We keep hearing the same thing from people who sketch away from a drawing board: designers on site visits, teachers, woodworkers. They want one pocket drafting ruler with template shapes instead of a ruler, protractor, circle template and compass. I'd like us to make one, about 50,000 a year. It should sell for around 15 dollars, so aim for less than 4 dollars to make.

It has to fit a shirt pocket: no more than 150 x 75 x 20 mm and 65 g. You must be able to see the drawing under it. It needs at least 100 mm of millimetre scale and 4 inches in sixteenths, and angle marks no more than 5 degrees apart. People use 0.5 mm pencils. With one of those it should draw small circles of 2 to 8 mm diameter in 1 mm steps, and larger circles of 15 to 50 mm radius in steps of 10 mm or finer. It should also draw parallel lines up to 100 mm apart in one go, true within half a degree, and lines square to them.

It gets used on a sketch pad and then goes back into a pocket. Anything sharp must go away by itself when you let go, at least half a millimetre inside. People will lean on it, so allow for 100 N wherever the hand holds it. Anything worked by a finger should take a 50 N push on the pad and a 30 N knock from the side.

# The design

**What the brief comes down to**

Four tools share one clear plate. Two need mechanisms: parallel lines over 100 mm, and a compass centre that hides itself. The load cases are a 100 N lean on the grip, and 50 N down and 30 N sideways on the finger control.

**Keeping lines parallel**

1. *Rollers, not hinged blades.* In 75 mm of width, a hinged parallel rule has two 37 mm blades. Links reaching 100 mm along the blades are about 107 mm long and open by only 107 − 37 = 70 mm. A 100 mm step then has to be walked, and the links lie across the templates. Rollers have no end of travel.

2. *Two rollers fast on one axle.* Separately turning rollers would let the ruler yaw. One full-width brass roller, 14 mm across and 92 mm long, would weigh 14,200 mm³ × 0.0085 g = 120 g, against a limit of 65 g. Two rollers with 10 mm treads weigh about 24 g together. Their tread centres are 91.2 mm apart.

3. *Diameters paired within 0.05 mm.* Over 100 mm of travel the mismatch is 100 × 0.05/14 = 0.36 mm, or 0.22° across the track. The 0.1 mm play in the bearings adds up to 0.16° from one extreme to the other. The total is 0.39°.

4. *Rollers 0.5 mm proud.* While rolling, the plate is clear of the paper except where one long edge may rest on it, since it rocks on the single axle. Pressed at the drawing edge, it rocks down and rests there.

**Where everything goes on 130 x 65 mm**

5. *Length.* A 120 mm scale and 5 mm at each end give 130 mm. The opposite edge carries 5 inches.

6. *Width.* The compass centre is 8 mm from the far edge. The protractor reaches 25.3 mm from it and stops 0.75 mm short of the grip. The grip takes 18.5 mm, and 12.45 mm remains for the inch edge and its row of holes.

7. *Ticks in the underside.* V-grooves 0.2 mm deep lie next to the paper, so there is little parallax. They stop at least 0.3 mm short of the holes so that a lead doesn't catch.

8. *Diamond pencil holes.* These are 1.7 mm squares set on their corners. When the pencil pulls the ruler round, the lead settles in a corner on the arc, at the hole's own radius. When the ruler rolls, it settles in a corner in line with the travel. Twenty holes give radii of 10 to 55 mm in 5 mm steps.

9. *Ten round stencils.* They are 0.6 mm wider than their circles of 1 to 10 mm, to leave room for the lead.

**The body and its bearings**

10. *One SAN moulding.* SAN is clear, stiff and inexpensive. The plate is 2 mm thick, with a 5 mm bevel down to a 1 mm edge. The grip is a hollow box with 1.5 mm walls and houses the rollers.

11. *Bearings staked shut.* Two ribs at x = ±35 mm have 3.1 mm seats, open downward for moulding and assembly. Screwed caps would add parts and screws, which the 4 dollar aim discourages. Snap lips would be undercuts in a brittle plastic. Instead, a hot punch 6 mm wide sinks 2.3 mm into each rib. It displaces (6 − 3.2) × 2.3 = 6.4 mm² of section, enough for a bridge 2 mm deep across the 3.15 mm slot (6.3 mm²). The bridge stays 0.2 mm below the axle.

12. *A 3 mm axle in 17-4 PH stainless.* With 100 N over one rib, the near roller carries 88 N at a lever of 10.6 mm: 937 N·mm / 2.65 mm³ = 353 MPa. With the hand over a roller instead, that roller carries all 100 N: 1,060 / 2.65 = 400 MPa. If only its outer edge touches, 15.3 mm from the rib, this grows to 1,530 / 2.65 = 577 MPa. Cold-drawn 303 yields at 400 MPa and would leave nothing in hand. 17-4 PH, bought ready aged to H1150, yields at 725 MPa but costs more. Stock rod needs no grinding.

13. *End float of 0.31 mm.* Blind roller bores set the hubs 72.2 mm apart. In an end knock, a hub meets its rib first. After another 0.15 mm the opposite roller's nose meets the grip wall and spares the rib.

**A compass point that hides**

14. *A sprung needle.* A fixed point reaching 1.1 mm below the plate would plough the paper, because the rollers lift the plate only 0.5 mm. The needle rests 0.9 mm inside the underside and has a 2 mm stroke.

15. *A brass bush, screwed in.* Guides moulded from both sides would depend on the alignment of the mould halves, and 0.05 mm of offset uses up the needle's radial play. A bush pressed in 0.05 mm tight on 6 mm would hold the SAN at 0.8% strain for life. An M6 x 0.75 thread and an 8 mm collar avoid both.

16. *Knob and stops.* The 4 mm brass knob meets the bush after 2 mm, so a hard push passes into the body. Its top is level with the grip. On release, a collar on the needle stops against a web in the bush.

17. *Spring.* It has 0.3 mm wire, a 2.5 mm mean diameter and five active coils: 70,000 × 0.3⁴ / (8 × 2.5³ × 5) = 0.9 N/mm. Compressed by 1 mm at rest and 3 mm at full stroke, it gives 0.9 to 2.7 N.

**Making 50,000 a year**

- Body: injection moulded in a two-plate tool without slides. This asks for draft, holes that widen upward, and bearing slots open below. The gate is on the grip, away from the drawing edges. The boss is tapped afterwards.
- Axle: cut from bright rod, then faced, chamfered and straight knurled near each end.
- Rollers: turned from brass bar, with treads and bore in one chucking so that they run true.
- Bush and knob: turned from brass bar. The bush has a milled screwdriver slot in its foot.
- Needle: headed from 420 stainless wire, hardened and tumbled. The point is ground last, so tumbling can't blunt it.
- Spring: coiled to order in stainless wire. Rod, bar and wire are bought in stock sizes.

**Putting it together**

1. Press both rollers on the axle until it bottoms in them.
2. Lay the set into the ribs from below, stake both slots, and check that it spins.
3. Screw in the bush from above, driven through the boss by its foot slot. Use no thread locker, which can craze SAN.
4. Pass the needle up through the bush and drop the spring over it.
5. Support the needle's collar and press on the knob until the needle bottoms.
6. Draw a circle, then roll away from a line and back.

**Check against the brief**

- Size and mass: met, at 130 x 65 x 17 mm and about 54 g.
- See-through: met over the plate. The rollers and axle hide part of the strip under the grip.
- Scales: met in length and division, at 120 mm and 5 inches. There are no numerals, so the user counts the longer ticks.
- Angle marks: met, 3° apart. A full-length 3° mark would run into the 25 mm hole, and without one the first step would be 6°. So a short 3° mark stands at each end of the base line, in the gap between the 20 and 25 mm holes.
- Small circles: sizes provided, 1 to 10 mm. To be tested with real pencils, since a sleeve that touches before the lead draws a smaller circle.
- Large circles: met, with hole radii of 10 to 55 mm. A lead pushed outward in its hole can draw up to 0.85 mm large.
- Parallel lines: 0.39° by geometry, provided the rollers are paired. Slip on paper is to be tested.
- Square lines: provided by the holes while rolling. End float can shift a line by 0.31 mm, or 0.18° over 100 mm. Added to the 0.39° from roller mismatch and bearing play, that makes up to 0.57°, which is over half a degree. Pairing the rollers within 0.03 mm instead would bring it down to 0.48°.
- 100 N lean: met in the axle along the grip, with at most 577 MPa against its yield of 725 MPa. The SAN roof and ribs still have to be worked out. To be tested at the grip's ends, over the rollers.
- 50 N push: met on a pad, at 50 N / 5.5 mm² = 9 MPa under the knob, where the brass yields above 120 MPa. On a hard desk the point takes the push and can blunt.
- 30 N knock: met in the brass, by the same yield. The knob's stem sees 30 × 3.5 / 2.43 = 43 MPa, the bush 30 × 9.5 / 9.9 = 29 MPa at its thread relief, and the SAN boss 30 × 13 / 95 = 4 MPa where it meets the plate, against about 70 MPa at break. The 2 mm plate round the boss takes the same moment. Its stress isn't shown and must be calculated before release, pencil holes included.
- Hidden point: met, 0.9 mm inside at rest. Its hold in the pad is to be tested, because needle length varies.
- Cost: not costed. The slide-free tool, staked bearings and stock rod serve it. Parts, tooling and assembly need pricing against the 4 dollars before release.

Other trade-offs: the rollers skid when the ruler swings as a compass, the axle set can't be replaced, and SAN corners can break in a fall. The last stays open: the buyer has yet to say whether it will do, or whether the body needs a tougher clear plastic.

design.py (build123d, millimetres) builds the pieces and their assembly, and ends with product, the parts list, where each made piece names the folder of its shop programs. Its other words: bodies: what moves as one, the first standing still; joins: how the copies of a body hold; joints: a tree, each at 0 in the pose drawn; stops: copies that meet at the end of a range; rolls: how it runs on the floor; springs: their two ends; order: each copy with the way it comes from, and how far; show: about six seconds of the product at work; set: formed after fitting; along: threaded on before the wire is fixed; digs: goes into the ground; carries: the load of its use; yearly: how many are made in a year; spec: the ratings, loads, sizes and flows of such a product; turn: leaves its place by turning; lead: screwed in along its way; tolerances: datums, sizes and fits that matter, by piece.

FILE: design.py
"""Pocket rolling ruler with circle stencils, protractor and a sprung compass pin."""
from functools import cache
from math import atan, degrees, radians, sqrt, tan

from build123d import *


# Heights on the body and the pivot count from the underside of the plate.
LENGTH, WIDTH, BEVEL_W, CORNER_R = 130, 65, 5, 0.5
PLATE_T, EDGE_T = 2, 1
DRAFT = 2
INCH = 25.4

# Pencil holes and stencils: sizes at the paper; they widen upward for the pencil's cone
HOLE_TAPER = 10
DIAMOND = 1.7
PIVOT_Y = 24.5
HOLE_PITCH = 5
COMPASS_RADII = range(10, 56, HOLE_PITCH)
UPPER_ROW_Y, LOWER_ROW_Y, CENTRE_HOLES = 15.8, 5.8, 3
INCH_ROW_Y, INCH_PITCH, INCH_HOLES = -24, INCH / 4, 19
PENCIL = 0.6  # a stencil is so much wider than the circle that it draws
STENCILS = {  # circle: centre
    1: (47.5, UPPER_ROW_Y), 2: (40.5, UPPER_ROW_Y), 3: (32.5, UPPER_ROW_Y),
    4: (-34.5, UPPER_ROW_Y), 5: (-45, UPPER_ROW_Y),
    6: (-50, LOWER_ROW_Y), 7: (-39.5, LOWER_ROW_Y), 8: (-29, LOWER_ROW_Y),
    9: (32.5, LOWER_ROW_Y), 10: (47.5, LOWER_ROW_Y),
}

TICK_W, TICK_DEPTH = 0.4, 0.2
TICK_START, TICK_SHORT, TICK_MID, TICK_LONG = 0.6, 3, 4, BEVEL_W  # from the edge
TICK_CLEAR_R = 6.5  # kept free round the boss
FAR_SCALE, SIDE_SCALE, NEAR_SCALE = LENGTH - 2 * BEVEL_W, WIDTH - 2 * BEVEL_W, 5 * INCH
CENTRING_TICK, TICK_GAP = 1.4, 0.3  # ticks stop short of the holes, so that no pencil catches
DEGREE_STEP, DEGREE_LONG_STEP = 3, 15
DEGREE_R, DEGREE_R_SHORT, DEGREE_R_MID, DEGREE_R_LONG = 25.3, 22, 20.3, 19  # outer end, inner ends
RAYS = [(0, 7, 8.5), (DEGREE_STEP, DEGREE_R_SHORT, 24), (45, 7, 16), (45, 30, 35.5), (90, 10.2, 14.5), (90, 17.5, DEGREE_R)]  # angle, radii
BASE_DASHES = 4  # the base line goes on between the first holes

# Grip
GRIP_L, GRIP_W, GRIP_H, WALL = 107, 18.5, 16.5, 1.5
GRIP_CORNER_R, GRIP_EDGE_R, INSIDE_CORNER_R, INSIDE_R = 2.5, 1.5, 1.2, 0.5
RIB_X, RIB_T, RIB_FOOT, RIB_ROOT_R = 35, 2, 0.5, 0.3
RIB_DRAFT = 0.5
GATE_RING_D, GATE_RING_R, MARK_DEPTH = 7.5, 0.8, 0.1  # shallow ring round the sprue
ROOF = GRIP_H - WALL

# Axle and rollers
AXLE_Y = -10.8
AXLE_D = 3
AXLE_CHAMFER = 0.5
KNURL_D, KNURL_L, PILOT_L = 3.08, 2, 3  # a straight knurl behind each plain end grips the roller
ROLLER_D, ROLLER_W, ROLLER_CHAMFER = 14, 10, 0.3
WAIST_D, WAIST_R = 11.5, 1.9
HUB_D, HUB_L = 4.5, 4.5
NOSE_D, NOSE_L = 3.5, 0.8  # in a knock it meets the end wall of the grip and spares the rib
BORE_DEPTH = 10  # blind: each roller is pressed on until the axle bottoms
END_FLOAT = 0.1  # between each hub and the root of its rib
PROUD = 0.5  # rollers below the underside
AXLE_Z = ROLLER_D / 2 - PROUD
ROLLER_L = ROLLER_W + HUB_L
HUB_X = RIB_X + RIB_T / 2 + END_FLOAT
AXLE_L = 2 * (HUB_X + BORE_DEPTH)

# Bearing in each rib: moulded as an open slot; once the axle is in, a hot punch stakes the slot's edges into a bridge under it
SEAT_D = 3.1
BRIDGE_T, BRIDGE_GAP, PUNCH_W = 2, 0.2, 6
BRIDGE_Z = AXLE_Z - AXLE_D / 2 - BRIDGE_GAP - BRIDGE_T

# Pivot
BOSS_D, BOSS_H, BOSS_DRAFT = 10.5, 7, 3
EJECTOR_D, EJECTOR_PITCH = 2.8, 11  # marks in the underside, on both sides of the boss
COLLAR_D, COLLAR_H, COLLAR_R = 8, 2.5, 0.5
CONE_D, CONE_H, NECK_D = 6, 0.7, 4.6
KNOB_D, KNOB_H, KNOB_TOP, KNOB_R = 4, 3, 16.5, 0.4
STROKE = 2
THREAD_D, THREAD_PITCH, THREAD_CHAMFER = 6, 0.75, 0.5  # M6 x 0.75
SLOT_W, SLOT_DEPTH = 1.2, 1.2  # for a screwdriver, in the foot of the bush
RELIEF_D, RELIEF_W = 4.9, 1.5
BUSH_FOOT = 0.3  # the bush ends inside the underside
BUSH_BORE, GUIDE_D, POCKET_D = 3, 1.3, 2.5
WEB_Z, WEB_T = 3.8, 1
STEM_D = BUSH_BORE - 0.05
NEEDLE_D, NEEDLE_GRIP = 1.2, 1.8  # knurled where it is pressed into the head of the knob
NEEDLE_KNURL_D = 1.25  # over the crests: tight in the head of the knob, clear in the guide of the bush
KNOB_HOLE, KNOB_CROWN = 1.15, 0.8  # the needle bottoms under the crown; the sliding stem only pilots it
NEEDLE_COLLAR_D, NEEDLE_COLLAR_H, NEEDLE_COLLAR_R = 2.2, 0.8, 0.2
TIP_Z, TIP_D, TIP_ANGLE = 0.9, 0.1, 60  # ground after hardening
TAPER_D, TAPER_ANGLE = 0.6, 25  # the slim taper behind the tip
SPRING_D, SPRING_WIRE, SPRING_COILS, SPRING_FITTED, SPRING_FREE = 2.8, 0.3, 5, 5, 6
BREAK = 0.15  # broken edges
COLLAR_TOP = BOSS_H + COLLAR_H
NECK_TOP = KNOB_TOP - KNOB_H - STROKE
SPRING_Z = WEB_Z + WEB_T
STEM_Z = SPRING_Z + SPRING_FITTED
NEEDLE_TOP = KNOB_TOP - KNOB_CROWN
TAPER_Z = TIP_Z + (TAPER_D - TIP_D) / 2 / tan(radians(TIP_ANGLE / 2))
SHANK_Z = TAPER_Z + (NEEDLE_D - TAPER_D) / 2 / tan(radians(TAPER_ANGLE / 2))

ON_BASE = (Align.CENTER, Align.CENTER, Align.MIN)
UPWARD = (Align.CENTER, Align.MIN)


@cache
def groove(start, end):
    """One V-shaped tick along x, in the underside."""
    with BuildPart() as tick:
        with BuildSketch(Plane.YZ.offset(start)):
            Polygon((0, TICK_DEPTH), (-TICK_W, -TICK_DEPTH), (TICK_W, -TICK_DEPTH), align=None)
        extrude(amount=end - start)
    return tick.part


def edge_scale(corner, inward, pitch, lengths):
    """Ticks along an edge, from corner on, anticlockwise round the plate."""
    return [Location(corner, inward) * Pos(0, -i * pitch, 0) * groove(TICK_START, length) for i, length in enumerate(lengths)]


def radial_ticks(centre, angles, inner, outer):
    return [Location(centre, angle) * groove(inner, outer) for angle in angles]


def scales():
    """All ticks: millimetres at the far and right edges, sixteenths at the others, protractor, stencils."""
    sixteenth = INCH / 16
    metric = [TICK_SHORT if i % 5 else TICK_LONG for i in range(FAR_SCALE + 1)]
    imperial = [TICK_SHORT if i % 2 else TICK_MID if i % 4 else TICK_LONG for i in range(round(NEAR_SCALE / sixteenth) + 1)]
    far = [min(length, WIDTH / 2 - PIVOT_Y - sqrt(max(TICK_CLEAR_R**2 - (i - FAR_SCALE / 2) ** 2, 0))) for i, length in enumerate(metric)]
    ticks = edge_scale((FAR_SCALE / 2, WIDTH / 2), 270, 1, far)
    ticks += edge_scale((LENGTH / 2, -SIDE_SCALE / 2), 180, 1, metric[:SIDE_SCALE + 1])
    ticks += edge_scale((-LENGTH / 2, SIDE_SCALE / 2), 0, sixteenth, imperial[:int(SIDE_SCALE / sixteenth) + 1])
    ticks += edge_scale((-NEAR_SCALE / 2, -WIDTH / 2), 90, sixteenth, imperial)
    clear = DIAMOND / sqrt(2) + TICK_GAP
    rays = RAYS + [(0, r + clear, r + HOLE_PITCH - clear) for r in COMPASS_RADII[:BASE_DASHES]]
    for angle in range(2 * DEGREE_STEP, 90, DEGREE_STEP):
        inner = DEGREE_R_SHORT if angle < DEGREE_LONG_STEP else DEGREE_R_MID if angle % DEGREE_LONG_STEP else DEGREE_R_LONG
        rays.append((angle, inner, DEGREE_R))
    for angle, inner, outer in rays:
        ticks += radial_ticks((0, PIVOT_Y), {-angle, angle - 180}, inner, outer)
    for d, centre in STENCILS.items():
        ticks += radial_ticks(centre, range(0, 360, 90), (d + PENCIL) / 2 + TICK_GAP, (d + PENCIL) / 2 + CENTRING_TICK)
    return ticks


def make_body(staked=True):
    """Before staking, both bearings are open downward."""
    ticks = scales()
    with BuildPart() as body:
        with BuildSketch():
            Rectangle(LENGTH, WIDTH)
        extrude(amount=PLATE_T, taper=DRAFT)
        top = body.faces().sort_by(Axis.Z)[-1]
        chamfer(top.edges(), BEVEL_W, PLATE_T - EDGE_T, reference=top)
        fillet(body.edges().filter_by_position(Axis.Z, 0.1, EDGE_T - 0.1), CORNER_R)
        # grip, hollow from below
        with BuildSketch(), Locations((0, AXLE_Y)):
            RectangleRounded(GRIP_L, GRIP_W, GRIP_CORNER_R)
        extrude(amount=GRIP_H, taper=DRAFT)
        fillet(body.edges(Select.NEW).filter_by_position(Axis.Z, EDGE_T, PLATE_T), INSIDE_R)
        fillet(body.edges().group_by(Axis.Z)[-1], GRIP_EDGE_R)
        with BuildSketch(), Locations((0, AXLE_Y)):
            RectangleRounded(GRIP_L - 2 * WALL, GRIP_W - 2 * WALL, INSIDE_CORNER_R)
        extrude(amount=ROOF, taper=DRAFT, mode=Mode.SUBTRACT)
        fillet(body.edges().filter_by_position(Axis.Z, ROOF - 0.01, ROOF + 0.01), INSIDE_R)
        with Locations((RIB_X, AXLE_Y, GRIP_H + GATE_RING_R - MARK_DEPTH)):
            Torus(GATE_RING_D / 2, GATE_RING_R, mode=Mode.SUBTRACT)
        # ribs with the bearings
        with BuildSketch(Plane.XY.offset(ROOF)), Locations((-RIB_X, AXLE_Y), (RIB_X, AXLE_Y)):
            Rectangle(RIB_T, GRIP_W - WALL)
        extrude(amount=RIB_FOOT - ROOF, taper=RIB_DRAFT)
        fillet(body.edges(Select.NEW).filter_by(lambda edge: edge.center().Z > RIB_FOOT + 1), RIB_ROOT_R)
        with BuildSketch(Plane.YZ.shift_origin((0, AXLE_Y, 0))):
            with Locations((0, AXLE_Z)):
                Circle(SEAT_D / 2)
            Trapezoid(SEAT_D + 2 * AXLE_Z * tan(radians(RIB_DRAFT)), AXLE_Z, 90 - RIB_DRAFT, align=UPWARD)
            if staked:
                Rectangle(PUNCH_W, BRIDGE_Z, align=UPWARD)
                with Locations((0, BRIDGE_Z)):
                    Rectangle(PUNCH_W, BRIDGE_T, align=UPWARD, mode=Mode.SUBTRACT)
        extrude(amount=HUB_X, both=True, mode=Mode.SUBTRACT)
        # boss, tapped for the bush
        with BuildSketch(), Locations((0, PIVOT_Y)):
            Circle(BOSS_D / 2)
        extrude(amount=BOSS_H, taper=BOSS_DRAFT)
        fillet(body.edges(Select.NEW).filter_by_position(Axis.Z, EDGE_T, PLATE_T), INSIDE_R)
        fillet(body.edges().filter_by_position(Axis.Z, BOSS_H, BOSS_H), INSIDE_R)
        with Locations((0, PIVOT_Y)):
            Cylinder(THREAD_D / 2, BOSS_H, align=ON_BASE, mode=Mode.SUBTRACT)
            chamfer(body.edges(Select.LAST).sort_by(Axis.Z)[-1], BREAK)
            with GridLocations(EJECTOR_PITCH, 0, 2, 1):
                Cylinder(EJECTOR_D / 2, MARK_DEPTH, align=ON_BASE, mode=Mode.SUBTRACT)
        # pencil holes and stencils
        with BuildSketch():
            with Locations([(side * r, PIVOT_Y) for r in COMPASS_RADII for side in (-1, 1)]):
                Rectangle(DIAMOND, DIAMOND, rotation=45)
            for y, pitch, count in (UPPER_ROW_Y, HOLE_PITCH, CENTRE_HOLES), (INCH_ROW_Y, INCH_PITCH, INCH_HOLES):
                with Locations((0, y)), GridLocations(pitch, 0, count, 1):
                    Rectangle(DIAMOND, DIAMOND, rotation=45)
            for d, centre in STENCILS.items():
                with Locations(centre):
                    Circle((d + PENCIL) / 2)
        extrude(amount=PLATE_T, taper=-HOLE_TAPER, mode=Mode.SUBTRACT)
        add(ticks, mode=Mode.SUBTRACT)
    return body.part


def make_axle():
    with BuildPart() as axle:
        Cylinder(AXLE_D / 2, AXLE_L)
        chamfer(axle.edges().filter_by(GeomType.CIRCLE), AXLE_CHAMFER)
        with Locations([(0, 0, side * (AXLE_L / 2 - PILOT_L - KNURL_L / 2)) for side in (-1, 1)]):
            Cylinder(KNURL_D / 2, KNURL_L)
    return axle.part


def make_roller():
    """The hub points to +z."""
    # The diamond knurl is rolled into both bands on the lathe and drawn smooth
    with BuildPart() as roller:
        Cylinder(ROLLER_D / 2, ROLLER_W, align=ON_BASE)
        chamfer(roller.edges().filter_by(GeomType.CIRCLE), ROLLER_CHAMFER)
        with Locations((0, 0, ROLLER_W / 2)):
            Torus(WAIST_D / 2 + WAIST_R, WAIST_R, mode=Mode.SUBTRACT)
        Cylinder(HUB_D / 2, ROLLER_L, align=ON_BASE)
        chamfer(roller.edges().sort_by(Axis.Z)[-1], BREAK)
        with Locations((0, 0, -NOSE_L)):
            Cylinder(NOSE_D / 2, NOSE_L, align=ON_BASE)
        with Locations((0, 0, ROLLER_L)):
            Hole(AXLE_D / 2, BORE_DEPTH)
    return roller.part


def make_bush():
    with BuildPart() as bush:
        with BuildSketch(Plane.XZ) as section:
            Polygon((0, BUSH_FOOT), (THREAD_D / 2 - THREAD_CHAMFER, BUSH_FOOT), (THREAD_D / 2, BUSH_FOOT + THREAD_CHAMFER),
                    (THREAD_D / 2, BOSS_H - RELIEF_W), (RELIEF_D / 2, BOSS_H - RELIEF_W), (RELIEF_D / 2, BOSS_H),
                    (COLLAR_D / 2, BOSS_H), (COLLAR_D / 2, COLLAR_TOP), (CONE_D / 2, COLLAR_TOP),
                    (NECK_D / 2, COLLAR_TOP + CONE_H), (NECK_D / 2, NECK_TOP), (0, NECK_TOP), align=None)
            chamfer(section.vertices().group_by(Axis.X)[-1].sort_by(Axis.Y)[0], BREAK)
            fillet(section.vertices().group_by(Axis.X)[-1].sort_by(Axis.Y)[-1], COLLAR_R)
            chamfer(section.vertices().group_by(Axis.Y)[-1].sort_by(Axis.X)[-1], BREAK)
        revolve(axis=Axis.Z)
        # bore for knob and spring, guide for the needle, pocket for its collar
        with Locations((0, 0, NECK_TOP)):
            CounterBoreHole(GUIDE_D / 2, BUSH_BORE / 2, NECK_TOP - SPRING_Z)
        Cylinder(POCKET_D / 2, WEB_Z, align=ON_BASE, mode=Mode.SUBTRACT)
        Box(COLLAR_D, SLOT_W, BUSH_FOOT + SLOT_DEPTH, align=ON_BASE, mode=Mode.SUBTRACT)
    return bush.part


def make_knob():
    with BuildPart() as knob:
        with Locations((0, 0, KNOB_TOP - KNOB_H)):
            Cylinder(KNOB_D / 2, KNOB_H, align=ON_BASE)
        fillet(knob.edges().sort_by(Axis.Z)[-1], KNOB_R)
        with Locations((0, 0, STEM_Z)):
            Cylinder(STEM_D / 2, KNOB_TOP - KNOB_H - STEM_Z, align=ON_BASE)
            chamfer(knob.edges().sort_by(Axis.Z)[0], BREAK)
            Cylinder(KNOB_HOLE / 2, NEEDLE_TOP - STEM_Z, align=ON_BASE, mode=Mode.SUBTRACT)
            Cylinder(GUIDE_D / 2, NEEDLE_TOP - NEEDLE_GRIP - STEM_Z, align=ON_BASE, mode=Mode.SUBTRACT)
    return knob.part


def make_needle():
    with BuildPart() as needle:
        with BuildSketch(Plane.XZ):
            Polygon((0, TIP_Z), (TIP_D / 2, TIP_Z), (TAPER_D / 2, TAPER_Z), (NEEDLE_D / 2, SHANK_Z),
                    (NEEDLE_D / 2, NEEDLE_TOP), (0, NEEDLE_TOP), align=None)
        revolve(axis=Axis.Z)
        chamfer(needle.edges().sort_by(Axis.Z)[-1], BREAK)
        with Locations((0, 0, WEB_Z - NEEDLE_COLLAR_H)):
            Cylinder(NEEDLE_COLLAR_D / 2, NEEDLE_COLLAR_H, align=ON_BASE)
        fillet(needle.edges().filter_by(GeomType.CIRCLE).group_by(SortBy.RADIUS)[-1], NEEDLE_COLLAR_R)
        with Locations((0, 0, NEEDLE_TOP - NEEDLE_GRIP)):
            Cylinder(NEEDLE_KNURL_D / 2, NEEDLE_GRIP - BREAK, align=ON_BASE)
    return needle.part


def make_spring():
    with BuildPart() as spring:
        Cylinder(SPRING_D / 2, SPRING_FITTED, align=ON_BASE)
        Hole(SPRING_D / 2 - SPRING_WIRE)
    return spring.part


# The ruler rests on its rollers and, tipped a little about the axle, on its far edge.
TILT = degrees(atan(PROUD / (WIDTH / 2 - AXLE_Y)))
axle_line = Pos(0, AXLE_Y, ROLLER_D / 2)
underside = axle_line * Rot(-TILT, 0, 0) * Pos(0, -AXLE_Y, -AXLE_Z)
pivot = underside * Pos(0, PIVOT_Y, 0)

if __name__ == "__main__":
    roller = make_roller()
    assembly = Compound(children=[
        underside * make_body(),  # Body-1
        axle_line * Rot(0, 90, 0) * make_axle(),  # Axle-1
        *[axle_line * Rot(0, turn, 0) * Pos(0, 0, -HUB_X - ROLLER_L) * roller for turn in (90, -90)],  # Roller
        pivot * make_bush(),  # Bush-1
        pivot * make_needle(),  # Needle-1
        pivot * Pos(0, 0, SPRING_Z) * make_spring(),  # Spring-1
        pivot * make_knob(),  # Knob-1
    ])


def on_pivot(z):
    return list((pivot * Pos(Z=z)).position)


UP, DOWN = list(pivot.z_axis.direction), list(-pivot.z_axis.direction)  # square to the plate

product = {
    "name": "Pocket rolling ruler with stencils and compass pin",
    "yearly": 50000,
    "pieces": {
        "Body": {"folder": "body", "material": "SAN", "finish": "clear #e88200 plastic", "set": True,
                 "threads": [{"male": False, "d": THREAD_D, "pitch": THREAD_PITCH, "from": [0, PIVOT_Y, 0], "to": [0, PIVOT_Y, BOSS_H]}]},
        "Axle": {"folder": "axle", "material": "stainless steel 17-4 PH", "finish": "stainless steel"},  # rod aged to H1150, yield 725 MPa
        "Roller": {"folder": "roller", "material": "brass C360", "finish": "brass"},
        "Bush": {"folder": "bush", "material": "brass C360", "finish": "brass",
                 "threads": [{"male": True, "d": THREAD_D, "pitch": THREAD_PITCH, "from": [0, 0, BUSH_FOOT], "to": [0, 0, BOSS_H - RELIEF_W]}]},
        "Knob": {"folder": "knob", "material": "brass C360", "finish": "brass"},
        "Needle": {"folder": "needle", "material": "stainless steel 420", "finish": "stainless steel"},
        "Spring": {"folder": "spring", "material": "stainless steel 304", "finish": "stainless steel"},
    },
    "bodies": {
        "ruler": ["Body-1", "Bush-1", "Spring-1"],
        "rollers": ["Axle-1", "Roller-1", "Roller-2"],
        "pin": ["Knob-1", "Needle-1"],
    },
    "joins": [
        ["Roller-1", "Axle-1", "press"],
        ["Roller-2", "Axle-1", "press"],
        ["Needle-1", "Knob-1", "press"],
    ],
    "tolerances": {  # the press fit that keeps knob, spring and needle in the bush
        "Needle": {"features": [{"at": [NEEDLE_KNURL_D / 2, 0, NEEDLE_TOP - NEEDLE_GRIP / 2], "size": [-0.045, 0]}]},
        "Knob": {"features": [{"at": [KNOB_HOLE / 2, 0, NEEDLE_TOP - NEEDLE_GRIP / 2], "size": [0, 0.025]}]},
    },
    "joints": [
        {"name": "axle", "type": "hinge", "on": "ruler", "moves": "rollers", "at": [0, AXLE_Y, ROLLER_D / 2], "axis": [1, 0, 0]},
        {"name": "pin", "type": "turn-slide", "on": "ruler", "moves": "pin", "at": on_pivot(STEM_Z), "axis": DOWN,
         "range": {"slide": [0, STROKE], "turn": [-180, 180]}},  # it turns without end, as the ruler swings about the needle
    ],
    "stops": [
        {"joint": "pin.slide", "at": 0, "between": ["Needle-1", "Bush-1"]},
        {"joint": "pin.slide", "at": STROKE, "between": ["Knob-1", "Bush-1"]},
    ],
    "springs": [{"copy": "Spring-1", "from": ["ruler", on_pivot(SPRING_Z)], "to": ["pin", on_pivot(STEM_Z)]}],
    "rolls": {"along": [0, 1, 0], "wheels": [["axle", "Roller-1"], ["axle", "Roller-2"]]},
    "digs": ["Needle-1"],  # its point pricks the paper and the pad under it
    "order": [
        {"put": ["Body-1"]},
        {"group": "axle set", "steps": [
            {"put": ["Axle-1"]},
            {"put": ["Roller-1"], "from": [-1, 0, 0], "travel": 20},
            {"put": ["Roller-2"], "from": [1, 0, 0], "travel": 20},
        ]},
        {"put": ["@axle set"], "from": DOWN, "travel": 20},  # then both ribs are staked shut
        {"put": ["Bush-1"], "from": UP, "travel": 10, "lead": THREAD_PITCH, "at": on_pivot(0)},  # driven by its slot, through the boss
        {"put": ["Needle-1"], "from": DOWN, "travel": 18},
        {"put": ["Spring-1"], "from": UP, "travel": 12},
        {"put": ["Knob-1"], "from": UP, "travel": 8},  # pressed home while the collar of the needle stands on a tube
    ],
    "show": [
        {"move": {"roll": 45}, "seconds": 1.8},
        {"move": {"roll": 0}, "seconds": 1.8},
        {"move": {"pin.slide": STROKE}, "seconds": 1.3},
        {"move": {"pin.slide": 0}, "seconds": 1},
    ],
    "carries": [{"on": ["Body-1"], "newtons": 20}],  # the hand on the grip while it draws
    "spec": {
        "size": [LENGTH, WIDTH, PROUD + GRIP_H], "grams": 54,
        "work": [{"drive": "pin.slide", "by": "finger", "out": "pin.slide", "travel": STROKE, "newtons": 5}],  # the point into the paper
        "loads": [  # a hand that leans on the grip, a hard push on the knob, a knock against it
            {"on": "Body-1", "newtons": 100, "way": [0, 0, -1], "at": [0, AXLE_Y, PROUD + GRIP_H]},
            {"on": "Knob-1", "newtons": 50, "way": [0, 0, -1], "at": on_pivot(KNOB_TOP)},
            {"on": "Knob-1", "newtons": 30, "way": [1, 0, 0], "at": on_pivot(KNOB_TOP - KNOB_H / 2)},
        ],
    },
}
